**Background**

We build ballscrew feed axes for the machining centres of a large machine-tool manufacturer, which reopens our prices every year. We need an AC servo motor with a built-in encoder to drive the screw through a coupling. Volume is 6,000 a year. The supplier is a motor maker with its own winding and machining shops. It puts coils in by hand and has no machine that can bore bearing seats in an assembled, wound motor.

**Goals**

- 22 N m at stall, 66 N m peak, 3.8 kW at 2,000 rpm, in both directions.
- Carry 4.4 kN radially at the middle of the shaft end.
- Report position and winding overheating over a 5 V serial link.
- Price aim: €650 delivered, with a path to 2% less each year. Material prices that swing are our shared risk.

**Constraints**

- Amplifier: fed from 200 V three-phase; gives 19 A at continuous stall and 57 A at peak.
- Mounting: 114.3 H7 register, 4 mm deep; four M12 bolts on a 200 mm circle.
- Shaft end: projects 79 mm, for a coupling with a 35 H7 bore 70 mm long, with a 10 x 8 x 70 key.
- Machine cables end in plugs for MS3102A22-22P (power) and MS3102A20-29P (signal) receptacles, both facing up.
- Motor bay: 180 mm square about the shaft axis. Only the receptacles, with their seats and transport protection, may stand out of it, to 140 mm above the axis.
- At most 345 mm behind the mounting face.
- At most 33 kg, for the assembly hoist.
- Air up to 40 °C, with coolant splash: IP65 with the plugs mated.
- No brake and no fan.

---

**What the axis asks of the motor**

3.8 kW at 2,000 rpm (209 rad/s) is 18 N m, so heat at the 22 N m stall sizes the winding. The 66 N m peak sizes the torque path.

The radial load acts 39.5 mm in front of the mounting face. The bearing centres lie 23.5 and 213.2 mm behind it, 189.7 mm apart. The front bearing carries 4.4 x 252.7 / 189.7 = 5.9 kN and the rear one 1.5 kN.

**1. The stator stack is the body**

A separate housing with 6 mm walls would leave 168 mm for the stack in the 180 mm bay, and add a large casting to the price. I make the stack eight-sided, 172 mm across flats and 148 mm long, paint its edge, and clamp it between two aluminium brackets. Heat then passes straight from steel to air. The flange is the widest part, at 174 mm.

**2. Ferrite magnets, stood on edge**

Neodymium magnets on the rotor's surface would give a shorter motor. They cost many times more per kilogram, and their price swings, which yearly price talks punish. So the magnets are ferrite.

Ferrite on the surface is too weak. One of eight poles on a 105 mm rotor has 41 mm of circumference. With blocks standing radially between the poles, each pole draws on two faces of 29 mm, or 58 mm. Surface magnets would need about 1.4 times the stack, 208 mm. The motor would then reach 372 mm behind its face, and the extra stator steel alone would add 5 kg. Both limits would be broken.

Sixteen blocks of 72 x 29 x 15 mm lie in two rows. Laminated poles hold them under small hooks, on eight steel rods. The end plates and middle disc are stainless steel 304, because magnetic plates would short the magnets' flux. The poles' feet stand 2.8 mm clear of the shaft for the same reason. The air gap is 0.6 mm at the middle of a pole.

**3. A winding matched to the amplifier**

There are 36 slots and 36 coils of 11 turns, each turn three 0.9 mm wires. Each phase has two parallel paths of six coils, so 66 turns in series. I estimate 1.18 N m/A with warm magnets.

- Stall current: 22 / 1.18 = 18.6 A, within 19 A.
- Back-EMF at speed: 1.18 x 209 / √3 = 142 V between lines. Loaded, the motor needs an estimated 157 V of the 200 V supply; cold magnets need more, still to be worked out.
- Copper loss at 19 A: 3 x 19² x 0.19 ohm = 206 W, for an estimated 55 K rise of the frame.

The slot mouths are 2.6 mm wide, so that the wires can be fed in by hand. Polyester film, 0.35 mm thick, lines each slot, closes its mouth and parts its two coil sides.

**4. Centring without a boring machine**

Boring both bearing seats from the finished stator would be the surest way, but this shop cannot do it. Instead, the stator's pin holes are punched in the same die as its bore, and each bracket's pin holes are reamed true to its own bore. Two 5 mm spring pins then centre each bracket. The rotor should sit within 0.06 mm, a tenth of the gap, but play at the holder and rear bearing can take 0.05 mm of that, so the tolerance chain must be worked out.

Four M8 x 230 tie bolts, at 7.5 kN each, run through alternate corners. They hold 14 mm of thread in the front bracket. Friction resists about 30 kN x 0.08 m x 0.1 = 240 N m against the 66 N m peak.

**5. The load path from shaft end to flange**

The shaft is C45. A 6308 bearing in front fixes the rotor axially: a bevelled circlip clamps its outer ring, and its inner ring is pressed on between the shaft's collar and a second circlip. A 6206 at the rear slides against a 120 N wave washer, which leaves room for thermal growth. Both sit in steel sleeves, because an aluminium seat would loosen when hot. The front sleeve is 0.10 mm tight or more on 98 mm, and aluminium outgrows steel there by about 98 x 10⁻⁵ x 100 = 0.098 mm up to 120 °C. That leaves 0.002 mm at the loosest fit, too little to rely on: it must be tightened, or its locking compound proven hot.

Nominal bending is highest where the 36 mm core seat meets the shaft's collar: 253 N m / 4,580 mm³ = 55 MPa. That root has a ground radius of 1 mm.

The rotor core is shrunk on. Its loosest fit should hold about 103 N m hot, an estimate still to be tested.

**6. A rear end that admits the rotor and saves length**

The rotor goes in from behind, so the rear bracket has a 112 mm opening. A cup-shaped bearing holder closes it, and the encoder sits 28 mm deep in the cup. On a flat holder it would push the motor to 340 mm and leave 5 mm of the length limit.

A code disc directly on the motor shaft would save parts, but would follow the sliding rear bearing's play. The encoder therefore has two preloaded 608 bearings of its own. A cross-slot coupling in PPSU drives it, with 0.4 mm of axial play on each side. Its slit tongues are 0.04 mm wider than their slots and spring, so there is no backlash when new; creep at 110 °C must still be tested.

**7. Wires and coolant**

Phase leads have slack loops behind the end turns, so the power socket can be soldered in the open. The earth lead goes to a bare, spot-faced boss. Seven signal wires join the encoder board to the socket on the rear cap. A 140 °C thermostat on the end turns reports through the board.

A lip seal fills the pilot. Nitrile gaskets lie under the sockets, and sponge lies under the cap. The stack joints need a sealant, which isn't in the model yet. Steel sleeves stop the cap screws once the sponge is squeezed from 3 to 2 mm.

**How the pieces are made**

- Brackets: gravity die-cast A356, which suits the thick flange; drafted, with stock on machined faces.
- Bearing holder and encoder housing: die-cast A380, with the concentric fits turned in one chucking.
- Stator and pole sheets: stamped from 0.5 mm electrical steel. The stator is laser-welded down its corners; the pole sheets lock by half-sheared pegs.
- Shaft: turned, milled, hardened at the seal track, ground at its fits.
- End plates and disc: blanked and bored. Rotor rods: cut from drawn bar and ground. Bearing sleeves, encoder shaft and disc hub: turned.
- Rear cap and encoder lid: moulded PBT-GF30, with drafted walls. Coupling: moulded, then its tongues are milled and slit. Shipping covers: moulded LDPE.
- Slot insulation: folded from the roll. Gaskets and label: die-cut.
- Bought: magnets, bearings, seal, circlips, sockets, code disc, scanning chip, thermostat and fasteners.

**Order of assembly and service**

1. Weld the stack, insulate and wind it, lace and varnish.
2. Shrink the front sleeve into its bracket, and screw the earth lug into the rear one. Pin both brackets to the stack, and draw up the tie bolts.
3. Fit the front bearing and its circlip.
4. Build and bond the core, shrink it on the shaft, balance and magnetise it, then add the rear bearing and holder.
5. Draw the thermostat's wires through the holder's grommet, and guide the rotor in from behind on a mandrel. Screw down the holder, then fit the shaft circlip and seal.
6. Solder and mount the power socket.
7. Fit coupling and encoder, plug in, and close the cap.
8. Test, and store the commutation offset in the encoder. Add key, label and shipping covers.

For service, four cap screws and two plugs give access to the encoder, and four more screws release it. The rotor stays in place.

**Check against the brief**

- 22 N m at stall: to be tested. The estimate is 22.4 N m at 19 A, only 2% in hand.
- 66 N m peak: to be tested. The estimate is 68 N m at 57 A; cold magnets must also be checked for demagnetisation.
- 3.8 kW at 2,000 rpm: to be tested, like both torques, in both directions.
- 4.4 kN radial load: to be tested for fatigue. Moved to the very end of the shaft, it leaves an estimated safety of only 1.2 at the circlip groove.
- Bearing life is a weak spot. With a rating of about 41 kN, (41 / 5.9)³ gives some 2,800 h at full load and full speed together. Normal feed duty should be lighter, but the buyer's load cycle must confirm it, or the front bearing must grow.
- Serial link: to be tested. The board as drawn still lacks its interface circuit, which must be designed. The signal pin order must be confirmed against the amplifier's cable drawing.
- Register, bolts, shaft end, key and receptacles: met. The pilot is 114.3 mm and 3.2 mm high, four 13.5 mm holes lie on 200 mm, the 35 mm shaft projects 79 mm with its 10 x 8 x 70 key, and both receptacles face up.
- Bay: met, 174 of 180 mm. Height above the axis: met, 125.5 of 140 mm with shipping covers.
- Length behind the face: met, 312 of 345 mm. Mass: met, 29 of 33 kg.
- IP65: to be tested, once a sealant for the stack joints is chosen.
- 40 °C air: to be tested. The frame and encoder reach about 100 °C at stall, so the board's parts are rated for 125 °C and the motor must be guarded from touch.
- No brake, no fan: met.
- Price: not costed. Ferrite magnets and the stack without a housing serve it, but €650 at 6,000 a year, the yearly 2% and the sharing of material prices must be worked out.

design.py (build123d, millimetres) builds the pieces and their assembly, and ends with product, the parts list, where each made piece names the folder of its shop programs. Its other words: bodies: what moves as one, the first standing still; joins: how the copies of a body hold; joints: a tree, each at 0 in the pose drawn; cables: drawn only; order: each copy with the way it comes from, and how far; show: about six seconds of the product at work; stands: false if it is held, hung or bolted down; mounted: what a wall, door or bench holds; part_of: the larger machine; yearly: how many are made in a year; spec: the ratings, loads, sizes and flows of such a product; drives: what moves each axis; tools: tool points with their payload; tolerances: datums, sizes and fits that matter, by piece. Part 1 of 2:

FILE: design.py
"""AC servo motor, 22 N m at stall and 3.8 kW at 2,000 rpm: eight poles, ferrite spoke rotor, optical encoder.

Every piece is drawn with the shaft's axis as its z, the shaft end toward +z and the sockets toward +y.
Stations (names ending in _AT) are measured along that axis from the mounting face.
"""
import functools
import math

from build123d import *


# ---- Body
FLATS = 172  # the eight-sided stack, across flats
FRONT_LENGTH, STACK_LENGTH, REAR_LENGTH = 46, 148, 64
SOCKET_GASKET, SQUEEZED = 1, 0.8  # the sockets' screws squeeze their gaskets by a fifth
CAP_GASKET, CAP_GAP = 3, 2  # closed-cell sponge, squeezed by a third: 0.3 is left where sheet, sleeves and the cap's warp all go against it
STACK_AT = -FRONT_LENGTH - STACK_LENGTH  # rear face of the stack
REAR_AT = STACK_AT - REAR_LENGTH
CAP_AT = REAR_AT - CAP_GAP
STOCK, POUR_STOCK = 0.6, 1.2  # on the machined faces of pressure and gravity die castings
LEAD_IN = 0.5
EDGE_BREAK = 0.3  # on the brackets' cut edges that a hand meets
SKIN_DRAFT, CORE_DRAFT = 0.8, 1.8
TIE_R, TIE_ANGLE, TIE_LENGTH = 86, 67.5, 230  # four M8 tie bolts, in every second corner
PIN_ANGLE, PIN_D, PIN_LENGTH, PIN_DEPTH = 22.5, 5, 20, 12  # two spring pins in reamed holes centre each bracket on the stack
CLEAR = {3: 3.4, 4: 4.5, 5: 5.5, 8: 9}  # clearance holes, ISO 273 medium

# ---- Front bracket
FLANGE, FLANGE_THICK, FLANGE_CORNER = 174, 11, 15
LAND, LAND_THICK = 172.4, 4  # the narrower rim behind the machined face
EAR_R, EAR_THICK, EAR_BLEND = 15.8, 17, 4
MOUNT_R, MOUNT_D = 100, 13.5  # for four M12 bolts
PILOT_D, PILOT_HIGH = 114.3, 3.2  # fits the machine's 114.3 H7 register
TIE_THREAD, TIE_MOUTH = 26, 10.5
WALL, WEB, BOSS_R = 4.5, 6, 7.5
HUB_R, RIB_THICK, RIB_HIGH = 54, 4, 11
SEAL_D, SEAL_BORE, SEAL_WIDE = 106, 38, 8
SEAL_TIGHT, LIP_TIGHT = 0.4, 0.6  # on the diameter, in the bore and on the track
SEAL_AT = PILOT_HIGH - SEAL_WIDE
FRONT_BEARING = (40, 90, 23)  # 6308: bore, outside, width
FRONT_BEARING_AT = -35
FRONT_CLIP_AT = FRONT_BEARING_AT + FRONT_BEARING[2]
FRONT_SLEEVE_D, FRONT_SLEEVE_TIGHT = 98, 0.1  # a steel seat, shrunk into an M7 bore, in which it stays tight to 120 C
FRONT_SLEEVE_PLAY = 0.045  # shrinking closes the bore by up to as much, to about H8
RIM_D, RIM_THICK = 103, 2.5  # the sleeve's rim stops it in the bracket, and stops the seal
RIM_AT = SEAL_AT - RIM_THICK
LIP_R, LIP_THICK = 41, 3  # the sleeve's shoulder behind the outer ring
HUB_END = FRONT_BEARING_AT - LIP_THICK
BORE_CLIP_D, BORE_CLIP_THICK, BORE_CLIP_BEVEL = 92.8, 3, 15  # as it sits: it springs up its groove's flank until it clamps the outer ring
BORE_GROOVE_D, BORE_GROOVE_BACK = 94, 0.3  # the groove begins behind the ring's face, so that the clip bears on the ring
SHAFT_CLIP = (37.5, 1.85, 1.75)  # DIN 471 40

# ---- Rear bracket
NOTCH_R, NOTCH_DEPTH, NOTCH_FLARE = 7.5, 16, 25  # recesses for the tie bolts' heads
SPOT_D = 14.5  # the heads' machined seats
OPENING_D = 112  # lets the rotor in
BASE, BASE_TOP = 42, 98.5  # the power socket's square base
POWER_AT = REAR_AT + BASE / 2
HOLDER_SCREW_R, INNER_BOSS_R, INNER_BOSS_HIGH = 66, 5, 12
EARTH_R, EARTH_ANGLE, EARTH_SEAT, EARTH_SPOT_D = 68, 50, 11.3, 12  # the earth boss is spot-faced and stays bare
CAP_SCREW_R, CAP_SCREW_ANGLE, CAP_THREAD = 85.5, 22.5, 11

# ---- Stator
SHEET = 0.5
BORE_D, SLOTS, TOOTH, MOUTH = 106.2, 36, 4.5, 2.6
SLOT_IN, SLOT_MID, SLOT_OUT, SLOT_CORNER = 54.2, 64.8, 73, 1
FILM, CUFF, LAP, VARNISH = 0.35, 3, 3, 0.03  # liner, wedge and separator: their thickness, how far the first two stand out of the stack, and how far they all lap each other
STRAIGHT = CUFF + 1  # the coils and the slots' separators leave the stack straight for so far
SPAN, PHASES = 4, (0, 0, 2, 1, 1, 0, 2, 2, 1)  # slots that a coil spans; the phases of the coils under one pole pair
LAYERS = ((SLOT_IN + FILM + 2 * VARNISH, SLOT_MID - FILM - 0.15), (SLOT_MID + FILM + VARNISH, SLOT_OUT - FILM - 2 * VARNISH))  # the two coil sides in a slot
END_LAYERS = ((57, 64.2), (65.3, 73.5))  # and in the end turns
END_TURN, NOSE_HIGH, NOSE_WIDE = 24, 4.5, 8.4
END_BENDS = ((7, 0.875), (10, 0.65), (13.5, 0.39), (17, 0.125))  # height over the stack, and the share of the way from nose to slot
TAPE_FROM, TAPE_WIDE = 8, 8
NOSE_R = (END_LAYERS[0][0] + END_LAYERS[1][1]) / 2
NOSE_AT = STACK_AT - END_TURN
THERMOSTAT, THERMOSTAT_ANGLE = (8, 20, 4), -20
SHEATH_WALL, SHEATH_PAST = 0.5, 6  # the thermostat's sleeve reaches past it, over its leads
SPLICE_D, SPLICE_LENGTH, SPLICE_ANGLE = 6, 16, 280  # the star point

# ---- Rotor
POLES, ROTOR_D, POLE_FACE_R = 8, 105, 36  # the pole face bulges
MAGNET, MAGNET_IN, RESIN = (29, 15, 72), 20.6, 0.1  # depth, thickness, length
HOOK_IN, HOOK_OUT = (0.8, 0.8), (1.5, 1.8)  # reach over a magnet, and thickness; a narrow foot leaks little flux into the shaft
PEGS, PEG, PEG_HIGH = ((31, 0), (48, 0)), (3, 3), 0.25  # half-sheared pegs lock the sheets of a pole together
ROD_R, ROD_D, ROD_HOLE, ROD_TIGHT = 40, 8, 8.1, 0.03
PLATE_D, PLATE_THICK, DISC_THICK = 103, 6, 4
CORE_D, CORE_TIGHT = 36, 0.06  # the plates are shrunk on, H6/t6, and grip when hot too; the poles' feet stand 2.8 clear of the shaft
CORE_PIN_R, CORE_PIN_D, CORE_PIN_LENGTH, CORE_PIN_PLAY = 23, 4, 10, 0.06  # in a notch of the collar, it sets a pole in line with keyway and drive slot
CORE_AT = STACK_AT - PLATE_THICK
CORE_LENGTH = STACK_LENGTH + 2 * PLATE_THICK
ROWS_AT = (STACK_AT, STACK_AT + MAGNET[2] + DISC_THICK)

# ---- Shaft
SHAFT_D, SHAFT_END = 35, 79  # 35 +0.01/0, for a 35 H7 coupling
TRACK_END = 4
KEY, KEYWAY_DEPTH, KEY_ANGLE, KEY_TIGHT = (10, 8, 70), 5, 120, 0.03  # DIN 6885, in a P9 keyway
KEYWAY_WIDE = KEY[0] - KEY_TIGHT
END_THREAD, SMALL_THREAD, SMALL_R = 20, 10, 11.5  # depths of one M8 and two M4 in the end face
COLLAR_D, K5 = 50, 0.01
COLLAR_ROOT, PLATE_CHAMFER = 1, 1.2  # the core's seat runs into the collar with a ground radius, which the end plate's chamfer clears
REAR_BEARING = (30, 62, 16)  # 6206
REAR_BEARING_AT = -221.2
TAIL_D, TAIL_AT = 22, -226.5
DRIVE_WIDE, DRIVE_DEEP = 3, 4.2  # the slots that the coupling runs in
DRIVE_MOUTH, DRIVE_MOUTH_DEEP = 3.5, 1.6  # their wider mouths lead the tongues in, and leave their roots free to bend

# ---- Bearing holder
RING_D, RING_THICK, SPIGOT = 144, 8, 6
CUP_R, CUP_DEPTH, FLOOR = 52, 28, 4
POCKET_R, POCKET_WIDE, POCKET_ARC, POCKET_DEEP = 63, 9, 22, 4.5
SLEEVE_D, SLEEVE_LENGTH, SLEEVE_FLOOR, SLEEVE_HOLE, SLEEVE_TIGHT = 67, 21, 2, 50, 0.08  # pressed into a K7 bore, in which it stays tight to 120 C
SLEEVE_PLAY = 0.055  # pressing in closes the bore by 0.03, to about G7, in which the bearing slides
WAVE = (61.6, 52.3, 0.7, 2.8)  # outside, inside, thickness, working height (5.54 free)
GROMMET_R, GROMMET = 44.5, (6, 3.5, 9, 1.5)  # hole, bore, flange, flange thickness
ENCODER_AT = REAR_AT + CUP_DEPTH

# ---- Encoder
REGISTER_D, REGISTER_HIGH, REGISTER_PLAY = 40, 3.5, 0.06
LUG_R, LUG_WIDE, LUG_THICK, LUG_THREAD = 43, 10, 4, 10
CASE_R, CASE_WALL, CASE_LENGTH, THROAT_D = 35, 2.6, 31, 27
SMALL_BEARING, SMALL_BEARING_TOP, SPACER = (8, 22, 7), -6.5, 2  # two 608, with a spacer between their inner rings
SMALL_WAVE = (21.6, 17.5, 0.25, SPACER)  # 2.6 free: it pushes the outer rings apart with 22 N
SMALL_SEAT_END = SMALL_BEARING_TOP - 2 * SMALL_BEARING[2] - SPACER
SMALL_LIP_R, SMALL_LIP, SMALL_SHOULDER_D, SMALL_K5, GLUE_PLAY = 9.7, 2, 11.5, 0.006, 0.03
COUPLING_WEB, COUPLING_PLAY = 2, 0.4  # the play on both sides takes the stack's tolerance and growth
TONGUE_HIGH, TONGUE_STOCK = 4, 0.3
TONGUE_SLIT, TONGUE_SPRING = 1.2, 0.04  # each tongue is two leaves, 2 mm free, that the slot closes by so much: 13 N a flank, 4 N to slide
COUPLING_AT = TAIL_AT - COUPLING_PLAY - COUPLING_WEB / 2
HUB_AT = ENCODER_AT + SMALL_SEAT_END
HUB_LENGTH, HUB_BORE_DEEP, HUB_FLANGE_D, HUB_SEAT, HUB_SPIGOT_D = 7, 5, 24, 5, 14
CODE_DISC_D, CODE_DISC_THICK, CODE_DISC_PLAY = 46, 1, 0.2  # the play on the spigot is the room for centring its tracks
SCANNER, TRACK_R = (5, 5, 0.9), 19.5  # the chip's window lies 1.6 from the disc
BOARD_D, BOARD_THICK, BOARD_HOLE, BOARD_SCREW_R, BOARD_SCREW_HOLE, BOARD_THREAD = 68, 1.6, 10, 28.5, 3.2, 9.5
DOWEL_D, DOWEL_LENGTH, DOWEL_DEPTH, DOWEL_HOLE = 2.5, 8, 5.5, 2.7  # two dowels locate the board within 0.1
DOWEL_M6, DOWEL_SEAT = 0.005, 2.48  # an undersize dowel reamer's hole stays tight in warm aluminium
BOARD_AT = ENCODER_AT - CASE_LENGTH
HEADERS = {7: (0, 19.5), 2: (16, -8)}  # Harwin Datamate L-Tek: ways, and the middle of the row on the board
HEADER_PITCH, HEADER_DRILL, HEADER_HIGH, HEADER_WIDE, HEADER_TAIL, PLUG_PROUD = 2, 0.8, 5.6, 4, 3, 2
LID_WALL, LID_HIGH, LID_SKIRT, LID_POST_R = 1.6, 6.6, 4.6, 3.2

# ---- Rear cap
CAP_FLANGE_FLATS, CAP_FLANGE, CAP_FLATS, CAP_LENGTH = 170.4, 3.5, 156, 52
CAP_DRAFT, CAP_EDGE, CAP_SEAT, CAP_SEAT_R = 1.8, 4, 6, 5.2
CAP_WALL, PAD_WALL, PAD_THICK = 3, 2.5, 3.8
LIMITER_D, LIMITER_BORE = 7, 5.4  # steel sleeves take the screws' clamp and set the gasket's gap
FLUTE_R, FLUTE_BLEND = 7.5, 7
CAP_ROOT = CAP_WALL / 2  # rounds the wall into the flange; the gasket face opposite keeps its full width
PAD_WIDE, PAD_TOP, PAD_LENGTH, PAD_BLEND = 40, 82.5, 43.5, 1
INSERT_D, INSERT_LENGTH, INSERT_THREAD = 4, 6, 5  # closed at the inner end, so that no water follows the screws
SIGNAL_AT = -283.5

# ---- Sockets to MIL-DTL-5015: flange, hole spacing, thread, rear barrel, panel hole; side of the shipping cover, its corner
POWER = dict(flange=41.3, holes=31.75, thread=34.93, barrel=31.75, panel=33, cover=42.8, corner=4)  # MS3102A22-22P
SIGNAL = dict(flange=38.1, holes=29.36, thread=31.75, barrel=28.6, panel=29.5, cover=39.6, corner=3)  # MS3102A20-29P
SOCKET_FLANGE, SOCKET_FRONT, SOCKET_REAR, SOCKET_WELL, SOCKET_CUP, SOCKET_HOLE, SOCKET_THREAD = 3.2, 19, 12, 15, 6, 3.2, 8
POWER_PITCH, POWER_PIN_D, SIGNAL_PIN_D, SIGNAL_RINGS = 11.2, 3.6, 1.6, ((0, 1), (4.8, 6), (9.6, 10))
COVER_HIGH, COVER_TOP, COVER_WALL, COVER_SLEEVE, COVER_GRIP, COVER_DISH, COVER_DRAFT = 23, 1.3, 1, 7, 0.4, 0.3, 0.8
LABEL, LABEL_THICK, LABEL_AT = 49, 0.2, -164.5


# ---- Sketches that several pieces share
def polar(r, angle):
    return r * math.cos(math.radians(angle)), r * math.sin(math.radians(angle))


def circle_of(r, count, start=0):
    return [polar(r, start + 360 * k / count) for k in range(count)]


def square_of(side):
    return circle_of(side / math.sqrt(2), 4, 45)


def slope(angle):
    return math.tan(math.radians(angle))


def outline(corners, plane=Plane.XY):
    """A polygon of corners (x, y) or (x, y, radius)."""
    with BuildSketch(plane) as sketch:
        with BuildLine():
            Polyline(*[c[:2] for c in corners], close=True)
        make_face()
        for x, y, radius in (c for c in corners if len(c) == 3):
            fillet(sketch.vertices().sort_by_distance((x, y, 0))[0], radius)
    return sketch.sketch


def section(corners):
    """Half the section of a round piece, as corners (r, z)."""
    return outline(corners, Plane.XZ)


def octagon(flats, radius=0):
    corners = circle_of(flats / 2 / math.cos(math.radians(22.5)), 8, 22.5)
    return [(*c, radius) for c in corners] if radius else corners


def top_plane(height, z):
    """The face that a socket stands on."""
    return Plane((0, height, z), x_dir=(1, 0, 0), z_dir=(0, 1, 0))


def rim(part, plane):
    """The outer edge of the largest face that a piece has in a plane."""
    flats = [face for face in part.faces().filter_by(plane) if abs(plane.to_local_coords(face.center()).Z) < 0.01]
    return max(flats, key=lambda face: face.area).outer_wire()


def taper_pin(points, start, end, r_start, r_end):
    """Drafted round pins along z, one at each point."""
    with BuildPart() as pins:
        with Locations(*[(x, y, (start + end) / 2) for x, y in points]):
            Cone(*((r_start, r_end) if start < end else (r_end, r_start)), abs(end - start))
    return pins.part


TIES = circle_of(TIE_R, 4, TIE_ANGLE)
PINS = circle_of(TIE_R, 2, PIN_ANGLE)
MOUNTS = circle_of(MOUNT_R, 4, 45)
CAP_SCREWS = circle_of(CAP_SCREW_R, 4, CAP_SCREW_ANGLE)
HOLDER_SCREWS = circle_of(HOLDER_SCREW_R, 4)
LUGS = circle_of(LUG_R, 4, 45)
BOARD_SCREWS, LID_SCREWS, DOWELS = circle_of(BOARD_SCREW_R, 3, 90), circle_of(BOARD_SCREW_R, 3, 30), circle_of(BOARD_SCREW_R, 2)
RODS = circle_of(ROD_R, POLES)
EARTH = polar(EARTH_R, EARTH_ANGLE)


def bracket_bay(bosses, z):
    """The mouth of a bracket's hollow, round the end turns"""
    with BuildSketch(Plane.XY.offset(z)) as bay:
        Polygon(*octagon(FLATS - 2 * WALL), align=None)
        with Locations(*bosses):
            Circle(BOSS_R, mode=Mode.SUBTRACT)
        fillet(bay.vertices(), 4)
    return bay.sketch


# ---- Front bracket
FRONT_SEAT_R = FRONT_SLEEVE_D / 2
FRONT_BORE = [(SEAL_D / 2 + LEAD_IN, PILOT_HIGH), (SEAL_D / 2, PILOT_HIGH - 2 * LEAD_IN), (SEAL_D / 2, RIM_AT),
              (FRONT_SEAT_R + LEAD_IN, RIM_AT), (FRONT_SEAT_R, RIM_AT - LEAD_IN), (FRONT_SEAT_R, HUB_END - 1)]
FRONT_PILOT = [(PILOT_D / 2 - LEAD_IN, PILOT_HIGH), (PILOT_D / 2, PILOT_HIGH - LEAD_IN), (PILOT_D / 2, 0)]
FRONT_CORE_PIN = 18  # depth of the cored lead for the tie bolts' threads


@functools.cache
def front_room():
    with BuildPart() as room:
        extrude(bracket_bay(TIES + PINS, -FRONT_LENGTH - POUR_STOCK), amount=FRONT_LENGTH + POUR_STOCK - WEB, taper=CORE_DRAFT)
        fillet(room.faces().sort_by(Axis.Z)[-1].edges(), 1.5)
        seal_wall = SEAL_D / 2 + WALL
        revolve(section([(0, 0), (0, HUB_END), (HUB_R - 0.9, HUB_END, 1.5), (HUB_R, RIM_AT - WALL, 1.5), (seal_wall, RIM_AT - WALL, 1.5), (seal_wall + 0.5, 0)]),
                Axis.Z, mode=Mode.SUBTRACT)
        with BuildSketch(Plane.XY.offset(-WEB)):
            with PolarLocations(TIE_R - 20, 8, PIN_ANGLE):
                Rectangle(44, RIB_THICK + 1)
        extrude(amount=-RIB_HIGH, taper=3, mode=Mode.SUBTRACT)
    return room.part


def front_body():
    with BuildPart() as body:
        extrude(outline(octagon(FLATS + 2 * (FRONT_LENGTH - WEB) * slope(SKIN_DRAFT), 2), Plane.XY.offset(-WEB)), amount=FRONT_LENGTH + POUR_STOCK - WEB,
                dir=(0, 0, -1), taper=SKIN_DRAFT)
    return body.part


def front_flange():
    """The plate and its four ears, which blend into it and into the body."""
    with BuildPart() as flange:
        with BuildSketch(Plane.XY.offset(-FLANGE_THICK)):
            with PolarLocations(MOUNT_R - 10, 4, 45):
                SlotCenterToCenter(20, 2 * EAR_R)
        extrude(amount=FLANGE_THICK - EAR_THICK, taper=4)
        fillet(flange.edges().group_by(Axis.Z)[0], 1.5)
        add(front_body())
        with BuildSketch(Plane.XY.offset(-LAND_THICK)):
            Circle(FLANGE)
        extrude(amount=LAND_THICK - FLANGE_THICK)
        back = flange.faces().filter_by(Plane.XY).filter_by_position(Axis.Z, -FLANGE_THICK - 0.1, -FLANGE_THICK + 0.1)[0]
        fillet(back.inner_wires()[0].edges(), EAR_BLEND)
        with BuildSketch(Plane.XY.offset(-LAND_THICK)):
            RectangleRounded(FLANGE, FLANGE, FLANGE_CORNER)
        extrude(amount=LAND_THICK - EAR_THICK - 1, taper=2, mode=Mode.INTERSECT)
    return flange.part


@functools.cache
def front_casting():
    with BuildPart() as casting:
        add(front_flange())
        add(front_body())
        with BuildSketch(Plane.XY.offset(-LAND_THICK)):
            RectangleRounded(LAND, LAND, FLANGE_CORNER - 1)
        extrude(amount=LAND_THICK + POUR_STOCK, taper=3)
        add(taper_pin(TIES, -LAND_THICK, POUR_STOCK, BOSS_R, BOSS_R - 0.2))  # the rim swells at the tie bolts
        add(taper_pin([(0, 0)], POUR_STOCK, PILOT_HIGH + POUR_STOCK, PILOT_D / 2 + POUR_STOCK + 0.2, PILOT_D / 2 + POUR_STOCK))
        add(front_room(), mode=Mode.SUBTRACT)
        seal, seat = SEAL_D / 2 - POUR_STOCK, FRONT_SEAT_R - POUR_STOCK
        revolve(section([(0, PILOT_HIGH + POUR_STOCK), (seal, PILOT_HIGH + POUR_STOCK), (seal - 0.6, RIM_AT + POUR_STOCK), (seat, RIM_AT + POUR_STOCK),
                         (seat - 1, HUB_END), (0, HUB_END)]), Axis.Z, mode=Mode.SUBTRACT)
        for cored in (taper_pin(MOUNTS, POUR_STOCK, -LAND_THICK, 5.5, 5.1), taper_pin(MOUNTS, -EAR_THICK, -LAND_THICK, 5.7, 5.1),
                      taper_pin(TIES, POUR_STOCK, -FRONT_CORE_PIN, 3.2, 2.5), taper_pin(TIES, -FRONT_LENGTH - POUR_STOCK, -TIE_THREAD - 1, 4.2, 3.5)):
            add(cored, mode=Mode.SUBTRACT)
    return casting.part


def make_front_bracket():
    with BuildPart() as bracket:
        add(front_casting())
        split(bisect_by=Plane.XY.offset(-FRONT_LENGTH), keep=Keep.TOP)
        revolve(section([(0, 10), (0, HUB_END - 1), *FRONT_BORE[::-1], *FRONT_PILOT, (FLANGE, 0), (FLANGE, 10)]), Axis.Z, mode=Mode.SUBTRACT)
        chamfer(rim(bracket.part, Plane.XY).edges(), EDGE_BREAK)
        for side in (Plane.XY, -Plane.XY.offset(-EAR_THICK)):
            with Locations(side):
                with Locations(*MOUNTS):
                    CounterSinkHole(MOUNT_D / 2, MOUNT_D / 2 + EDGE_BREAK, EAR_THICK, counter_sink_angle=90)
        with Locations(*TIES):
            CounterSinkHole(4, TIE_MOUTH / 2, counter_sink_angle=90)  # M8
        with Locations(Plane.XY.offset(-FRONT_LENGTH)):
            with Locations(*TIES):
                Hole(CLEAR[8] / 2, FRONT_LENGTH - TIE_THREAD)
            with Locations(*PINS):
                Hole(PIN_D / 2, PIN_DEPTH)
    return bracket.part


# The front bearing's steel seat: z = 0 is the mounting face
FRONT_SLEEVE_R, FRONT_RACE_R = (FRONT_SLEEVE_D + FRONT_SLEEVE_TIGHT) / 2, (FRONT_BEARING[1] + FRONT_SLEEVE_PLAY) / 2
FRONT_SLEEVE_BORE = [(FRONT_RACE_R + LEAD_IN, SEAL_AT), (FRONT_RACE_R, SEAL_AT - LEAD_IN), (FRONT_RACE_R, FRONT_BEARING_AT), (LIP_R, FRONT_BEARING_AT), (LIP_R, HUB_END)]


def clip_bevel(r):
    """A point of the cone that the bore's circlip and its groove share, as (r, height over the bearing)."""
    return r, BORE_CLIP_THICK - (r - FRONT_RACE_R) * slope(BORE_CLIP_BEVEL)


def make_front_sleeve():
    groove = [(LIP_R, -BORE_GROOVE_BACK), (BORE_GROOVE_D / 2, -BORE_GROOVE_BACK), clip_bevel(BORE_GROOVE_D / 2), clip_bevel(LIP_R)]
    with BuildPart() as sleeve:
        revolve(section([*FRONT_SLEEVE_BORE, (FRONT_SLEEVE_R - LEAD_IN, HUB_END), (FRONT_SLEEVE_R, HUB_END + LEAD_IN), (FRONT_SLEEVE_R, RIM_AT),
                         (RIM_D / 2, RIM_AT), (RIM_D / 2, SEAL_AT)]), Axis.Z)
        revolve(section([(r, FRONT_CLIP_AT + z) for r, z in groove]), Axis.Z, mode=Mode.SUBTRACT)
    return sleeve.part


# ---- Rear bracket: z = 0 is its rear face
REAR_BORE = [(OPENING_D / 2 + LEAD_IN, 0), (OPENING_D / 2, LEAD_IN), (OPENING_D / 2, WEB + 1)]


def notches(z):
    side = 90 + NOTCH_FLARE
    (x, y), (dx, dy) = polar(NOTCH_R, side), polar(14, NOTCH_FLARE)
    with BuildSketch(Plane.XY.offset(z)) as sketch:
        with PolarLocations(TIE_R, 4, TIE_ANGLE):
            Circle(NOTCH_R)
            Polygon((x, -y), (x + dx, -y - dy), (x + dx, y + dy), (x, y), align=None)
    return sketch.sketch


@functools.cache
def rear_skin():
    with BuildPart() as skin:
        extrude(outline(octagon(FLATS, 2), Plane.XY.offset(REAR_LENGTH + POUR_STOCK)), amount=REAR_LENGTH + 2 * POUR_STOCK, dir=(0, 0, -1), taper=SKIN_DRAFT)
        with BuildSketch(top_plane(FLATS / 2 - 3, BASE / 2 - POUR_STOCK)):
            RectangleRounded(BASE + 1, BASE + 1 + 2 * POUR_STOCK, 2.5)
        extrude(amount=BASE_TOP + POUR_STOCK - FLATS / 2 + 3, taper=CORE_DRAFT)
        split(bisect_by=Plane.XY.offset(-POUR_STOCK), keep=Keep.TOP)
        foot = skin.edges().filter_by_position(Axis.X, -0.6 * BASE, 0.6 * BASE).filter_by_position(Axis.Y, FLATS / 2 - 1, FLATS / 2)
        fillet(foot.filter_by_position(Axis.Z, 0, BASE + 2), 1.5)
        for notch in notches(-POUR_STOCK).faces():
            extrude(notch, amount=NOTCH_DEPTH, dir=(0, 0, 1), taper=2.5, mode=Mode.SUBTRACT)
    return skin.part


@functools.cache
def rear_room():
    with BuildPart() as room:
        extrude(bracket_bay(TIES + circle_of(TIE_R, 4, PIN_ANGLE), REAR_LENGTH + POUR_STOCK), amount=WEB - REAR_LENGTH - POUR_STOCK, taper=CORE_DRAFT)
        fillet(room.faces().sort_by(Axis.Z)[0].edges(), 1.5)
        for boss in (taper_pin(TIES, 0, NOTCH_DEPTH + WEB, NOTCH_R + 4.5, NOTCH_R + 3.5),
                     taper_pin(HOLDER_SCREWS + [EARTH], 0, INNER_BOSS_HIGH, INNER_BOSS_R + 0.8, INNER_BOSS_R)):
            add(boss, mode=Mode.SUBTRACT)
    return room.part


def rear_cores():
    """What the dies core out: from behind, from the stack's side, and from above for the leads"""
    behind = [taper_pin([(0, 0)], -POUR_STOCK, WEB, OPENING_D / 2 - POUR_STOCK, OPENING_D / 2 - POUR_STOCK - 0.5)]
    ahead = [taper_pin(TIES, REAR_LENGTH + POUR_STOCK, NOTCH_DEPTH + 3, 4.2, 3)]
    with BuildPart() as way:
        r, top = POWER["panel"] / 2, BASE_TOP + POUR_STOCK
        revolve(outline([(0, top), (r + 0.3, top), (r - 0.3, FLATS / 2), (r - 2.5, FLATS / 2), (r - 3, FLATS / 2 - 10), (0, FLATS / 2 - 10)], Plane.XY.offset(BASE / 2)),
                Axis((0, 0, BASE / 2), (0, 1, 0)))
    return behind, ahead, [way.part]


@functools.cache
def rear_casting():
    with BuildPart() as casting:
        add(rear_skin())
        for hollow in (rear_room(), *sum(rear_cores(), [])):
            add(hollow, mode=Mode.SUBTRACT)
    return casting.part


def make_rear_bracket():
    with BuildPart() as bracket:
        add(rear_casting())
        split(bisect_by=Plane.XY, keep=Keep.TOP)
        split(bisect_by=Plane.XY.offset(REAR_LENGTH), keep=Keep.BOTTOM)
        split(bisect_by=top_plane(BASE_TOP, 0), keep=Keep.BOTTOM)
        chamfer([edge for face in (Plane.XY, top_plane(BASE_TOP, 0)) for edge in rim(bracket.part, face).edges()], EDGE_BREAK)
        revolve(section([(0, 0), *REAR_BORE, (0, WEB + 1)]), Axis.Z, mode=Mode.SUBTRACT)
        with Locations(*TIES):
            Hole(CLEAR[8] / 2)
            Hole(SPOT_D / 2, NOTCH_DEPTH)
        with Locations(*HOLDER_SCREWS, EARTH):
            Hole(2.5, INNER_BOSS_HIGH)  # M5, through
        with BuildSketch(Plane.XY.offset(EARTH_SEAT)):
            with Locations(EARTH):
                Circle(EARTH_SPOT_D / 2)
        extrude(amount=INNER_BOSS_HIGH, mode=Mode.SUBTRACT)
        with Locations(*CAP_SCREWS):
            Hole(2.5, CAP_THREAD)  # M5
        with Locations(*[(x, y, REAR_LENGTH) for x, y in PINS]):
            Hole(PIN_D / 2, PIN_DEPTH)
        with Locations(top_plane(BASE_TOP, BASE / 2)):
            with Locations(*square_of(POWER["holes"])):
                Hole(1.5, SOCKET_THREAD)  # M3
    return bracket.part


# ---- Stator
def slot_half(r):
    """Half a slot's width between parallel teeth."""
    return r * slope(180 / SLOTS) - TOOTH / 2 / math.cos(math.pi / SLOTS)


def both_sides(half):
    return [(x, -y, *r) for x, y, *r in half] + half[::-1]


SLOT = both_sides([(BORE_D / 2 - 1, MOUTH / 2), (SLOT_IN, MOUTH / 2), (SLOT_IN, slot_half(SLOT_IN), 0.3), (SLOT_OUT, slot_half(SLOT_OUT), SLOT_CORNER)])
SHEET_OUTLINE = octagon(FLATS, 2)


def make_stator_sheet():
    with BuildPart() as sheet:
        with BuildSketch():
            add(outline(SHEET_OUTLINE))
            Circle(BORE_D / 2, mode=Mode.SUBTRACT)
            slot = outline(SLOT)
            with PolarLocations(0, SLOTS):
                add(slot, mode=Mode.SUBTRACT)
            with Locations(*TIES):
                Circle(CLEAR[8] / 2, mode=Mode.SUBTRACT)
            with Locations(*PINS):
                Circle(PIN_D / 2, mode=Mode.SUBTRACT)
        extrude(amount=SHEET)
    return sheet.part


# The slots' strips: where floor and rim lie, how far from the tooth, the folds' outer radius, and how far out of the stack
LINER = (SLOT_OUT - VARNISH, SLOT_IN + FILM, VARNISH, SLOT_CORNER, CUFF)
WEDGE = (SLOT_IN + VARNISH, SLOT_IN + FILM + LAP, FILM + 2 * VARNISH, 2 * FILM, CUFF)
SEPARATOR = (SLOT_MID, SLOT_MID + LAP, FILM + 2 * VARNISH, 2 * FILM, STRAIGHT)


def channel(floor, rim, inset, radius, cuff):
    """A strip of film, folded to a U that follows a slot's flanks; z = 0 is the stack's middle"""
    def face(r, gap, bend):
        return both_sides([(rim, slot_half(rim) - gap), (r, slot_half(r) - gap, bend)])
    with BuildPart() as strip:
        extrude(outline(face(floor, inset, radius) + face(floor + math.copysign(FILM, rim - floor), inset + FILM, radius - FILM)[::-1]),
                amount=STACK_LENGTH / 2 + cuff, both=True)
    return strip.part


def make_slot_liner():
    return channel(*LINER)


def make_slot_wedge():
    """Cupped round the inner coil side; its legs lap the liner's."""
    return channel(*WEDGE)


def make_slot_separator():
    """Parts the two coil sides of a slot; its legs lap the liner's."""
    return channel(*SEPARATOR)


def winding_cut(radii, half, rise, share, end, way, *corner):
    """A section of a coil side or its paper, at a height over one end of the stack and a share of the way from nose to slot."""
    plane = Plane.XY.offset(end * (STACK_LENGTH / 2 + rise)).rotated((0, 0, way * share * SPAN * 180 / SLOTS))
    return outline(both_sides([(r, half(r), *corner) for r in radii]), plane)


def make_coil():
    """One lap coil, as the bundle of its 11 turns: the inner side in one slot, the outer side four slots on. z = 0 is the stack's middle"""
    face, nose = STACK_LENGTH / 2, END_TURN - NOSE_HIGH
    with BuildPart() as coil:
        for in_slot, in_end, way in zip(LAYERS, END_LAYERS, (-1, 1)):
            rows = [(in_slot, lambda r: slot_half(r) - 2 * FILM - 3 * VARNISH, STRAIGHT, 1)]
            rows += [(in_end, lambda r: 0.08 * r, *bend) for bend in END_BENDS]
            rows += [((in_end[0] + 0.3, in_end[1] - 0.3), lambda r: NOSE_WIDE / 2 - 0.4, nose + 0.3, 0)]
            cuts = [winding_cut(*row, end, way, 1) for end in (-1, 1) for row in rows[::end]]
            for pair in zip(cuts, cuts[1:]):
                loft(pair, ruled=True)
        inner, outer = END_LAYERS[0][0], END_LAYERS[1][1]
        for end in (-1, 1):
            low, high = end * (face + nose), end * (face + END_TURN)
            extrude(section([(inner, low), (outer, low), (outer, high, 4), (inner, high, 4)]), amount=NOSE_WIDE / 2, both=True)
    return coil.part


def phase_paper(end):
    """A slit piece of glass cloth between the end turns of two coils of different phases"""
    def half(r):
        return 0.0068 * r
    nose = END_TURN - NOSE_HIGH + 0.3
    with BuildPart() as paper:
        for radii, way in zip(END_LAYERS, (-1, 1)):
            loft([winding_cut(radii, half, *bend, end, way) for bend in ((STRAIGHT, 1), *END_BENDS, (nose, 0))], ruled=True)
        extrude(winding_cut((END_LAYERS[0][0], END_LAYERS[1][1]), half, nose, 0, end, 1), amount=END_TURN - nose - 0.2, dir=(0, 0, end))
    return paper.part


def make_front_phase_paper():
    return phase_paper(1)


def make_rear_phase_paper():
    return phase_paper(-1)


def tape_ring(inner, thick, wide):
    with BuildPart() as ring:
        revolve(section([(inner, -wide / 2), (inner + thick, -wide / 2), (inner + thick, wide / 2), (inner, wide / 2)]), Axis.Z)
    return ring.part


SEPARATOR_WIDE = END_TURN - NOSE_HIGH - CUFF - 0.5


def make_phase_separator():
    """Between the two layers of the end turns, from the slots' separators, which it laps, to the noses."""
    return tape_ring(SLOT_MID - FILM - VARNISH, FILM, SEPARATOR_WIDE)


def make_lacing_band():
    return tape_ring(END_LAYERS[1][1] + 0.15, 0.6, TAPE_WIDE)


def make_thermostat():
    with BuildPart() as case:
        Box(*THERMOSTAT)
        fillet(case.edges().filter_by(Axis.Y), 1)
    return case.part


def make_thermostat_sleeve():
    """Closed at the far end"""
    wide, length, thick = THERMOSTAT
    with BuildPart() as sleeve:
        with BuildSketch(Plane.XZ.offset(length / 2 + SHEATH_WALL)):
            RectangleRounded(wide + 2 * SHEATH_WALL, thick + 2 * SHEATH_WALL, 1 + SHEATH_WALL)
        extrude(amount=-length - SHEATH_WALL - SHEATH_PAST)
        with BuildSketch(Plane.XZ.offset(length / 2)):
            RectangleRounded(wide, thick, 1)
        extrude(amount=-length - SHEATH_PAST, mode=Mode.SUBTRACT)
    return sleeve.part


def make_star_splice():
    with BuildPart() as splice:
        with BuildSketch(Plane.XZ):
            with Locations((0, -SPLICE_D / 2 + 0.5)):
                RectangleRounded(SPLICE_D + 1, SPLICE_D - 1, 1.5)
        extrude(amount=SPLICE_LENGTH / 2, both=True)
    return splice.part


# ---- Rotor
def beside_magnet(along, across):
    """A point given from a magnet's middle plane, as seen from the pole next to it."""
    (x, y), (u, v) = polar(along, 180 / POLES), polar(across, 180 / POLES - 90)
    return x + u, y + v


def pole_corners():
    flank, low, high = MAGNET[1] / 2 + RESIN, MAGNET_IN - RESIN, MAGNET_IN + MAGNET[0] + RESIN
    foot, tip = flank - HOOK_IN[0], flank - HOOK_OUT[0]
    half = [beside_magnet(*p) for p in ((low - HOOK_IN[1], foot), (low, foot), (low, flank), (high, flank), (high, tip))]
    # The face is an arc that touches the rotor's diameter at its middle and runs down to the hook's tip.
    tip_x, tip_y = beside_magnet(high + HOOK_OUT[1], tip)
    centre = ROTOR_D / 2 - POLE_FACE_R
    lean = math.atan2(tip_y, tip_x - centre) - math.acos(POLE_FACE_R / math.hypot(tip_x - centre, tip_y))
    half += [(tip_x, tip_y)]
    return [(x, -y) for x, y in half] + [(centre + POLE_FACE_R / math.cos(lean), 0, POLE_FACE_R)] + half[::-1]


def pole_blank():
    with BuildPart() as blank:
        extrude(outline(pole_corners()), amount=SHEET, dir=(0, 0, 1))
        with Locations((ROD_R, 0)):
            Hole(ROD_HOLE / 2)
    return blank.part


def make_pole_sheet():
    """Its pegs sit in the pits of the next sheet."""
    with BuildPart() as sheet:
        add(pole_blank())
        with BuildSketch() as pegs:
            with Locations(*PEGS):
                Rectangle(*PEG)
        extrude(amount=SHEET + PEG_HIGH)
        extrude(pegs.sketch, amount=PEG_HIGH, mode=Mode.SUBTRACT)
    return sheet.part


def make_pole_end_sheet():
    """Pierced for the last pegs, so that the stack ends flat."""
    with BuildPart() as sheet:
        add(pole_blank())
        with BuildSketch():
            with Locations(*PEGS):
                Rectangle(*PEG)
        extrude(amount=SHEET, mode=Mode.SUBTRACT)
    return sheet.part


def make_magnet():
    """The bevels at its ends turn the pole stacks into line as it slides in."""
    with BuildPart() as magnet:
        Box(*MAGNET, align=(Align.MIN, Align.CENTER, Align.MIN))
        chamfer(magnet.edges().filter_by(Axis.X), 1)
        chamfer(magnet.edges().filter_by(Axis.Z), 0.3)
    return magnet.part


def rotor_plate(thick, hole, lead):
    with BuildPart() as plate:
        revolve(section([(CORE_D / 2, 0), (PLATE_D / 2, 0), (PLATE_D / 2, thick), (CORE_D / 2 + lead, thick), (CORE_D / 2, thick - lead)]), Axis.Z)
        with Locations(*RODS):
            Hole(hole / 2)
    return plate.part


def make_end_plate():
    with BuildPart() as plate:
        add(rotor_plate(PLATE_THICK, ROD_D, PLATE_CHAMFER))
        with Locations((CORE_PIN_R, 0)):
            Hole(CORE_PIN_D / 2)
    return plate.part


def make_middle_disc():
    return rotor_plate(DISC_THICK, ROD_HOLE, LEAD_IN)


def make_rotor_rod():
    with BuildPart() as rod:
        Cylinder((ROD_D + ROD_TIGHT) / 2, CORE_LENGTH, align=(Align.CENTER, Align.CENTER, Align.MIN))
        chamfer(rod.edges().filter_by(GeomType.CIRCLE), LEAD_IN)
    return rod.part


# ---- Shaft: z = 0 is the mounting face, the keyway looks toward +x. Steps are (diameter, where it starts, lead-in, and any radius at its root), from each end inward.
FRONT_STEPS = [(SHAFT_D, SHAFT_END, 1), (SEAL_BORE, TRACK_END, 0.8), (FRONT_BEARING[0] + K5, SEAL_AT - 1, 0.3), (COLLAR_D, FRONT_BEARING_AT, LEAD_IN)]
REAR_STEPS = [(TAIL_D, TAIL_AT, LEAD_IN), (REAR_BEARING[0] + K5, REAR_BEARING_AT - 1, LEAD_IN), (CORE_D + CORE_TIGHT, REAR_BEARING_AT + REAR_BEARING[2], LEAD_IN),
              (COLLAR_D, CORE_AT + CORE_LENGTH, LEAD_IN, COLLAR_ROOT)]
SMALL_HOLES = circle_of(SMALL_R, 2, 90)
CENTRE_D, END_MOUTH = 8, 10  # centre holes; the rear one still bears on both sides of the drive slot
PIN_NOTCH_FLOOR, PIN_NOTCH_WIDE = CORE_PIN_R - CORE_PIN_D / 2 - 0.3, CORE_PIN_D + CORE_PIN_PLAY


def stepped(steps, way):
    """The corners (r, z) of a stepped shaft, from its free end; way: 1 if that end looks toward +z."""
    corners = []
    for d, z, lead, *root in steps:
        corners += [(corners[-1][0], z, *root)] if corners else []
        corners += [(d / 2 - lead, z), (d / 2, z - way * lead)]
    return corners


def drive_slot(z, way):
    with BuildPart() as slot:
        for wide, deep in ((DRIVE_WIDE, DRIVE_DEEP), (DRIVE_MOUTH, DRIVE_MOUTH_DEEP)):
            with BuildSketch(Plane.XY.offset(z)):
                Rectangle(wide, 2 * TAIL_D)
            extrude(amount=way * deep)
    return slot.part


def make_shaft():
    with BuildPart() as shaft:
        revolve(section([(0, SHAFT_END), *stepped(FRONT_STEPS, 1), *stepped(REAR_STEPS, -1)[::-1], (CENTRE_D / 2, TAIL_AT), (0, TAIL_AT + CENTRE_D / 2 / slope(30))]), Axis.Z)
        with BuildSketch(Plane.XY.offset(FRONT_CLIP_AT)):
            Circle(COLLAR_D / 2)
            Circle(SHAFT_CLIP[0] / 2, mode=Mode.SUBTRACT)
        extrude(amount=SHAFT_CLIP[1], mode=Mode.SUBTRACT)
        with BuildSketch(Plane((SHAFT_D / 2, 0, SHAFT_END), x_dir=(0, 0, 1), z_dir=(1, 0, 0))):
            SlotOverall(2 * KEY[2], KEYWAY_WIDE)
        extrude(amount=-KEYWAY_DEPTH, mode=Mode.SUBTRACT)
        with Locations((0, 0, SHAFT_END)):
            CounterSinkHole(4, END_MOUTH / 2, END_THREAD, 60)  # M8
            with Locations(*SMALL_HOLES):
                Hole(2, SMALL_THREAD)  # M4
        with Locations((PIN_NOTCH_FLOOR, 0, FRONT_BEARING_AT)):
            Box(COLLAR_D / 2, PIN_NOTCH_WIDE, 4 * PLATE_THICK, align=(Align.MIN, Align.CENTER, Align.CENTER), mode=Mode.SUBTRACT)
        add(drive_slot(TAIL_AT, 1), mode=Mode.SUBTRACT)
    return shaft.part


def make_key():
    wide, high, length = KEY
    with BuildPart() as key:
        with BuildSketch(Plane((0, 0, 0), x_dir=(0, 0, 1), z_dir=(1, 0, 0))):
            SlotOverall(2 * length, wide)
        extrude(amount=high)
        split(bisect_by=Plane.XY, keep=Keep.BOTTOM)
        chamfer(key.faces().sort_by(Axis.X)[0].edges() + key.faces().sort_by(Axis.X)[-1].edges(), 0.5)
    return key.part


# ---- Bearing holder: z = 0 is the face that lies on the rear bracket
FLOOR_TOP = CUP_DEPTH + FLOOR
HUB_TOP = FLOOR_TOP + SLEEVE_LENGTH
SPIGOT_R = (OPENING_D - REGISTER_PLAY) / 2
SEAT_R = CUP_R - 2.5
HOLDER_SPIGOT = [(SPIGOT_R, SPIGOT + 1), (SPIGOT_R, 0), (RING_D / 2 + 1, 0)]
HOLDER_BORE = [(SLEEVE_D / 2 + LEAD_IN, HUB_TOP), (SLEEVE_D / 2, HUB_TOP - LEAD_IN), (SLEEVE_D / 2, FLOOR_TOP), (REGISTER_D / 2, FLOOR_TOP), (REGISTER_D / 2, CUP_DEPTH - 2)]
HOLDER_SEAT = [(SEAT_R, CUP_DEPTH - 2), (SEAT_R, CUP_DEPTH), (REGISTER_D / 2 + LEAD_IN, CUP_DEPTH), (REGISTER_D / 2, CUP_DEPTH + LEAD_IN)]


@functools.cache
def holder_casting():
    hub, seat = SLEEVE_D / 2 + WALL, SLEEVE_D / 2 - 0.3
    with BuildPart() as casting:
        revolve(section([(CUP_R, -RING_THICK, 1), (RING_D / 2 - 0.4, -RING_THICK, 1.5), (RING_D / 2, STOCK), (SPIGOT_R + STOCK, STOCK), (SPIGOT_R + 0.3, SPIGOT),
                         (SPIGOT_R - 1, SPIGOT + 1.3), (SPIGOT_R - 1.6, FLOOR_TOP, 3), (hub + 0.7, FLOOR_TOP, 1.5), (hub, HUB_TOP), (seat, HUB_TOP), (seat - 0.8, FLOOR_TOP + STOCK),
                         (REGISTER_D / 2 - 0.8, FLOOR_TOP + STOCK), (REGISTER_D / 2 - 0.3, CUP_DEPTH - STOCK), (CUP_R - 1.2, CUP_DEPTH - STOCK, 1)]), Axis.Z)
        add(taper_pin(LUGS, FLOOR_TOP - 1, CUP_DEPTH + LUG_THREAD, 5.2, 4.7))
        with BuildSketch(Plane.XY.offset(-RING_THICK)):
            with PolarLocations(0, 8, 22.5):
                SlotArc(Edge.make_circle(POCKET_R, start_angle=-POCKET_ARC / 2, end_angle=POCKET_ARC / 2), POCKET_WIDE)
        extrude(amount=POCKET_DEEP, taper=5, mode=Mode.SUBTRACT)
    return casting.part


def make_bearing_holder():
    with BuildPart() as holder:
        add(holder_casting())
        for cut in ([*HOLDER_SPIGOT, (RING_D / 2 + 1, SPIGOT + 1)], [(0, HUB_TOP), *HOLDER_BORE, (0, CUP_DEPTH - 2)],
                    [(0, CUP_DEPTH - 2), *HOLDER_SEAT, (0, CUP_DEPTH + LEAD_IN)]):
            revolve(section(cut), Axis.Z, mode=Mode.SUBTRACT)
        with Locations(*HOLDER_SCREWS):
            Hole(CLEAR[5] / 2)
        with Locations(*LUGS):
            Hole(2)  # M4
        with Locations((GROMMET_R, 0)):
            Hole(GROMMET[0] / 2)
    return holder.part


SLEEVE_R, REAR_SEAT_R = (SLEEVE_D + SLEEVE_TIGHT) / 2, (REAR_BEARING[1] + SLEEVE_PLAY) / 2
SLEEVE_BORE = [(REAR_SEAT_R + LEAD_IN, SLEEVE_LENGTH), (REAR_SEAT_R, SLEEVE_LENGTH - LEAD_IN), (REAR_SEAT_R, SLEEVE_FLOOR),
               (SLEEVE_HOLE / 2, SLEEVE_FLOOR), (SLEEVE_HOLE / 2, 0)]


def make_bearing_sleeve():
    with BuildPart() as sleeve:
        revolve(section([*SLEEVE_BORE, (SLEEVE_R - LEAD_IN, 0), (SLEEVE_R, LEAD_IN), (SLEEVE_R, SLEEVE_LENGTH)]), Axis.Z)
    return sleeve.part


# ---- Encoder: z = 0 of the housing lies on the holder's floor
REGISTER_R = (REGISTER_D - REGISTER_PLAY) / 2
CASE_REGISTER = [(REGISTER_R - LEAD_IN, REGISTER_HIGH), (REGISTER_R, REGISTER_HIGH - LEAD_IN), (REGISTER_R, 0), (LUG_R + LUG_WIDE, 0)]
SMALL_SEAT_R = (SMALL_BEARING[1] + GLUE_PLAY) / 2  # the outer rings are glued in
CASE_BORE = [(THROAT_D / 2, REGISTER_HIGH), (THROAT_D / 2, SMALL_BEARING_TOP + LEAD_IN), (SMALL_SEAT_R + LEAD_IN, SMALL_BEARING_TOP + LEAD_IN),
             (SMALL_SEAT_R, SMALL_BEARING_TOP), (SMALL_SEAT_R, SMALL_SEAT_END)]


@functools.cache
def encoder_casting():
    seat, hub, hub_end, rim = SMALL_BEARING[1] / 2 - 0.3, SMALL_BEARING[1] / 2 + 3.5, SMALL_SEAT_END - SMALL_LIP, -CASE_LENGTH - STOCK
    boss = outline(both_sides([(BOARD_SCREW_R - 3.4, 3.4, 3.2), (CASE_R - CASE_WALL + 0.5, 3.4)]))
    with BuildPart() as casting:
        revolve(section([(THROAT_D / 2 - 0.3, REGISTER_HIGH + STOCK), (REGISTER_R + 0.3, REGISTER_HIGH + STOCK), (REGISTER_R + STOCK, STOCK), (CASE_R + 0.6, STOCK),
                         (CASE_R, rim), (CASE_R - CASE_WALL, rim), (CASE_R - CASE_WALL - 0.8, -LUG_THICK, 1.5), (hub + 3, -LUG_THICK, 1), (hub + 0.5, -LUG_THICK - 4, 2),
                         (hub, hub_end, 1), (SMALL_LIP_R + 0.2, hub_end), (SMALL_LIP_R, SMALL_SEAT_END + STOCK), (seat - 0.6, SMALL_SEAT_END + STOCK),
                         (seat, SMALL_BEARING_TOP + 1), (THROAT_D / 2 - 0.8, SMALL_BEARING_TOP + 1)]), Axis.Z)
        with BuildSketch(Plane.XY.offset(STOCK)):
            with PolarLocations(LUG_R - 6, 4, 45):
                SlotCenterToCenter(12, LUG_WIDE)
        extrude(amount=-LUG_THICK - STOCK, taper=3)
        with BuildSketch(Plane.XY.offset(rim)):
            with PolarLocations(0, 6, 30):
                add(boss)
            with PolarLocations(0, 2):
                add(boss)
        extrude(amount=-rim - LUG_THICK + 1, taper=-1.7)
    return casting.part

def make_encoder_housing():
    with BuildPart() as housing:
        add(encoder_casting())
        split(bisect_by=Plane.XY.offset(-CASE_LENGTH), keep=Keep.TOP)
        revolve(section([(0, 10), (0, SMALL_SEAT_END), *CASE_BORE[::-1], *CASE_REGISTER, (LUG_R + LUG_WIDE, 10)]), Axis.Z, mode=Mode.SUBTRACT)
        with Locations(*LUGS):
            Hole(CLEAR[4] / 2)
        with Locations((0, 0, -CASE_LENGTH)):
            with Locations(*BOARD_SCREWS, *LID_SCREWS):
                Hole(1.5, BOARD_THREAD)  # M3
            with Locations(*DOWELS):
                Hole(DOWEL_SEAT / 2, DOWEL_DEPTH + 1)
    return housing.part


# The encoder's shaft: z = 0 is its shoulder on the first bearing
SPINDLE_TOP = COUPLING_AT - COUPLING_WEB / 2 - COUPLING_PLAY - ENCODER_AT - SMALL_BEARING_TOP
SPINDLE_END = SMALL_SEAT_END - SMALL_BEARING_TOP - HUB_BORE_DEEP + 0.5
SPINDLE_STEPS = [(SMALL_BEARING[0] + SMALL_K5, SPINDLE_END, LEAD_IN), (SMALL_SHOULDER_D, 0, 0.3), (TAIL_D, 1.2, 0.3)]
SPINDLE_THREAD = 9.5


def make_encoder_shaft():
    with BuildPart() as shaft:
        revolve(section([(0, SPINDLE_END), *stepped(SPINDLE_STEPS, -1), (TAIL_D / 2, SPINDLE_TOP), (0, SPINDLE_TOP)]), Axis.Z)
        with Locations((0, 0, SPINDLE_END)):
            Hole(2, SPINDLE_THREAD)  # M4
        add(drive_slot(SPINDLE_TOP, -1), mode=Mode.SUBTRACT)
    return shaft.part


@functools.cache
def coupling_blank():
    """A disc with a tongue on each side, at right angles"""
    with BuildPart() as coupling:
        with BuildSketch(Plane.XY.offset(-COUPLING_WEB / 2)):
            Circle(TAIL_D / 2)
        extrude(amount=COUPLING_WEB)
        for way, turn in ((1, 90), (-1, 0)):
            with BuildSketch():
                RectangleRounded(TAIL_D - 2, DRIVE_WIDE + 2 * TONGUE_STOCK, 0.8, rotation=turn)
            extrude(amount=way * (COUPLING_WEB / 2 + TONGUE_HIGH), taper=1)
        for tip in (coupling.faces().sort_by(Axis.Z)[0], coupling.faces().sort_by(Axis.Z)[-1]):
            chamfer(tip.edges(), 0.25 + TONGUE_STOCK)
    return coupling.part


def make_coupling():
    """The tongues are milled to size and slit to the web: they spring in their slots, and slide without backlash"""
    with BuildPart() as coupling:
        add(coupling_blank())
        for way, turn in ((1, 90), (-1, 0)):
            with BuildSketch(Plane.XY.offset(way * COUPLING_WEB / 2)):
                Rectangle(TAIL_D, TAIL_D / 2, rotation=turn)
                Rectangle(TAIL_D, DRIVE_WIDE + TONGUE_SPRING, rotation=turn, mode=Mode.SUBTRACT)
                Rectangle(TAIL_D, TONGUE_SLIT, rotation=turn)
            extrude(amount=way * TONGUE_HIGH, mode=Mode.SUBTRACT)
    return coupling.part


# The disc's hub: z = 0 bears on the second bearing
HUB_FRONT = [(SMALL_SHOULDER_D / 2, 0), (SMALL_SHOULDER_D / 2, -3), (HUB_FLANGE_D / 2, -3), (HUB_FLANGE_D / 2, -HUB_SEAT)]
HUB_BACK = [(HUB_SPIGOT_D / 2 - 0.3, -HUB_LENGTH), (HUB_SPIGOT_D / 2, 0.3 - HUB_LENGTH), (HUB_SPIGOT_D / 2, -HUB_SEAT)]
HUB_BORE = [(SMALL_BEARING[0] / 2 + 0.3, 0), (SMALL_BEARING[0] / 2, -0.3), (SMALL_BEARING[0] / 2, -HUB_BORE_DEEP), (CLEAR[4] / 2, -HUB_BORE_DEEP)]


def make_disc_hub():
    with BuildPart() as hub:
        revolve(section([*HUB_FRONT, *HUB_BACK[::-1], (CLEAR[4] / 2, -HUB_LENGTH), *HUB_BORE[::-1]]), Axis.Z)
    return hub.part


def make_code_disc():
    with BuildPart() as disc:
        with BuildSketch():
            Circle(CODE_DISC_D / 2)
            Circle((HUB_SPIGOT_D + CODE_DISC_PLAY) / 2, mode=Mode.SUBTRACT)
        extrude(amount=-CODE_DISC_THICK)
    return disc.part


# The board and its lid are drawn parts side up, and lie turned over in the motor
BOARD_HOLES, LID_HOLES = ([(x, -y) for x, y in screws] for screws in (BOARD_SCREWS, LID_SCREWS))


def header_pins(ways):
    return [(HEADER_PITCH * (k - (ways - 1) / 2), 0) for k in range(ways)]


def header_length(ways):
    return HEADER_PITCH * (ways - 1) + 6.1


def make_encoder_board():
    with BuildPart() as board:
        with BuildSketch():
            Circle(BOARD_D / 2)
            Circle(BOARD_HOLE / 2, mode=Mode.SUBTRACT)
            with Locations(*BOARD_HOLES, *LID_HOLES):
                Circle(BOARD_SCREW_HOLE / 2, mode=Mode.SUBTRACT)
            with Locations(*DOWELS):
                Circle(DOWEL_HOLE / 2, mode=Mode.SUBTRACT)
            with Locations(*[(x + u, y) for ways, (x, y) in HEADERS.items() for u, _ in header_pins(ways)]):
                Circle(HEADER_DRILL / 2, mode=Mode.SUBTRACT)
        extrude(amount=BOARD_THICK)
    return board.part


def make_scanning_chip():
    """Lamp and photodiodes lie side by side under its glass top."""
    with BuildPart() as chip:
        Box(*SCANNER, align=(Align.CENTER, Align.CENTER, Align.MAX))
    return chip.part


def plug_outline(ways, z, tight=0):
    """The plug's section; two bevelled corners key it."""
    x, y, key = header_length(ways) / 2 - 1.3 + tight / 2, HEADER_WIDE / 2 - 0.5 + tight / 2, 0.75
    return outline([(-x, y), (-x, key - y), (key - x, -y), (x - key, -y), (x, key - y), (x, y)], Plane.XY.offset(z))


def make_header(ways):
    with BuildPart() as header:
        Box(header_length(ways), HEADER_WIDE, HEADER_HIGH, align=(Align.CENTER, Align.CENTER, Align.MIN))
        extrude(plug_outline(ways, 1.5), amount=HEADER_HIGH, dir=(0, 0, 1), mode=Mode.SUBTRACT)
        with BuildSketch():
            with Locations(*header_pins(ways)):
                Circle(0.25)
        extrude(amount=-HEADER_TAIL)
    return header.part


def make_plug(ways):
    with BuildPart() as plug:
        extrude(plug_outline(ways, 1.5, 0.04), amount=HEADER_HIGH + PLUG_PROUD - 1.5, dir=(0, 0, 1))
        with BuildSketch(Plane.XY.offset(HEADER_HIGH + PLUG_PROUD)):
            Rectangle(header_length(ways), HEADER_WIDE)
        extrude(amount=-1)
    return plug.part


LID_R = CASE_R + 0.4 + LID_WALL


def make_encoder_lid():
    """z = 0 lies on the board"""
    with BuildPart() as lid:
        under = LID_HIGH - LID_WALL
        revolve(section([(0, under), (LID_R - LID_WALL - 0.2, under, 0.8), (LID_R - LID_WALL, -LID_SKIRT), (LID_R, -LID_SKIRT), (LID_R - 0.2, LID_HIGH, 2.4), (0, LID_HIGH)]), Axis.Z)
        add(taper_pin(LID_HOLES, 0, under, LID_POST_R - 0.1, LID_POST_R))
        add(taper_pin(LID_HOLES, 0, LID_HIGH, CLEAR[3] / 2 + 0.1, CLEAR[3] / 2), mode=Mode.SUBTRACT)
        with BuildSketch(Plane.XY.offset(under)):
            for ways, (x, y) in HEADERS.items():
                with Locations((x, y)):
                    RectangleRounded(header_length(ways) + 1.6, HEADER_WIDE + 1.6, 0.8)
        extrude(amount=LID_WALL, mode=Mode.SUBTRACT)
    return lid.part


# ---- Rear cap: z = 0 is its gasket face
SIGNAL_Z = SIGNAL_AT - CAP_AT


def cap_outline(inset):
    """Eight sides, with a flute down each corner for the screwdriver."""
    with BuildSketch() as sketch:
        Polygon(*octagon(CAP_FLATS - 2 * inset), align=None)
        with PolarLocations(TIE_R, 8, CAP_SCREW_ANGLE):
            Circle(FLUTE_R + inset, mode=Mode.SUBTRACT)
        fillet(sketch.vertices(), FLUTE_BLEND - inset)
    return sketch.sketch


def cap_body(inset):
    with BuildPart() as body:
        extrude(cap_outline(inset), amount=inset - CAP_LENGTH, taper=CAP_DRAFT)
        fillet(body.faces().sort_by(Axis.Z)[0].edges(), CAP_EDGE - inset)
    return body.part


def cap_pad(inset, top):
    with BuildPart() as pad:
        with BuildSketch():
            with Locations((0, top - 10)):
                RectangleRounded(PAD_WIDE - 2 * inset, 20, 0.5)
        extrude(amount=inset - PAD_LENGTH, taper=0.6)
    return pad.part


@functools.cache
def cap_skin():
    with BuildPart() as skin:
        add(cap_body(0))
        extrude(outline(octagon(CAP_FLANGE_FLATS, 3)), amount=CAP_FLANGE, dir=(0, 0, -1), taper=1)
        back = skin.faces().filter_by(Plane.XY).filter_by_position(Axis.Z, -CAP_FLANGE - 0.1, -CAP_FLANGE + 0.1)[0]
        fillet(back.inner_wires()[0].edges(), CAP_ROOT)
        add(cap_pad(0, PAD_TOP + 1.2))  # drafted all round, and cut flat once it is blended in
        fillet(skin.edges(Select.NEW).filter_by_position(Axis.Z, -CAP_LENGTH, -1), PAD_BLEND)
        with Locations((0, PAD_TOP, -CAP_FLANGE)):
            Box(2 * PAD_WIDE, 10, CAP_LENGTH, align=(Align.CENTER, Align.MIN, Align.MAX), mode=Mode.SUBTRACT)  # the socket's seat
        add(taper_pin(CAP_SCREWS, -CAP_FLANGE, -CAP_SEAT, CAP_SEAT_R, CAP_SEAT_R - 0.2))
    return skin.part


@functools.cache
def cap_room():
    with BuildPart() as room:
        add(cap_body(CAP_WALL))
        add(cap_pad(PAD_WALL, PAD_TOP - PAD_THICK))
    return room.part


def cap_cores():
    """The pins for the screws' sleeves, and those of the slide for the socket and its inserts."""
    with BuildPart() as slide:
        with BuildSketch(top_plane(PAD_TOP, SIGNAL_Z)):
            Circle(SIGNAL["panel"] / 2)
        extrude(amount=-PAD_THICK - 1, taper=1)
        with BuildSketch(top_plane(PAD_TOP, SIGNAL_Z)):
            with Locations(*square_of(SIGNAL["holes"])):
                Circle(INSERT_D / 2)
        extrude(amount=-PAD_THICK - 1)
    with BuildPart() as pins:
        with BuildSketch():
            with Locations(*CAP_SCREWS):
                Circle(LIMITER_D / 2)
        extrude(amount=-CAP_SEAT)
    return pins.part, slide.part


def make_rear_cap():
    with BuildPart() as cap:
        add(cap_skin())
        for hollow in (cap_room(), *cap_cores()):
            add(hollow, mode=Mode.SUBTRACT)
    return cap.part
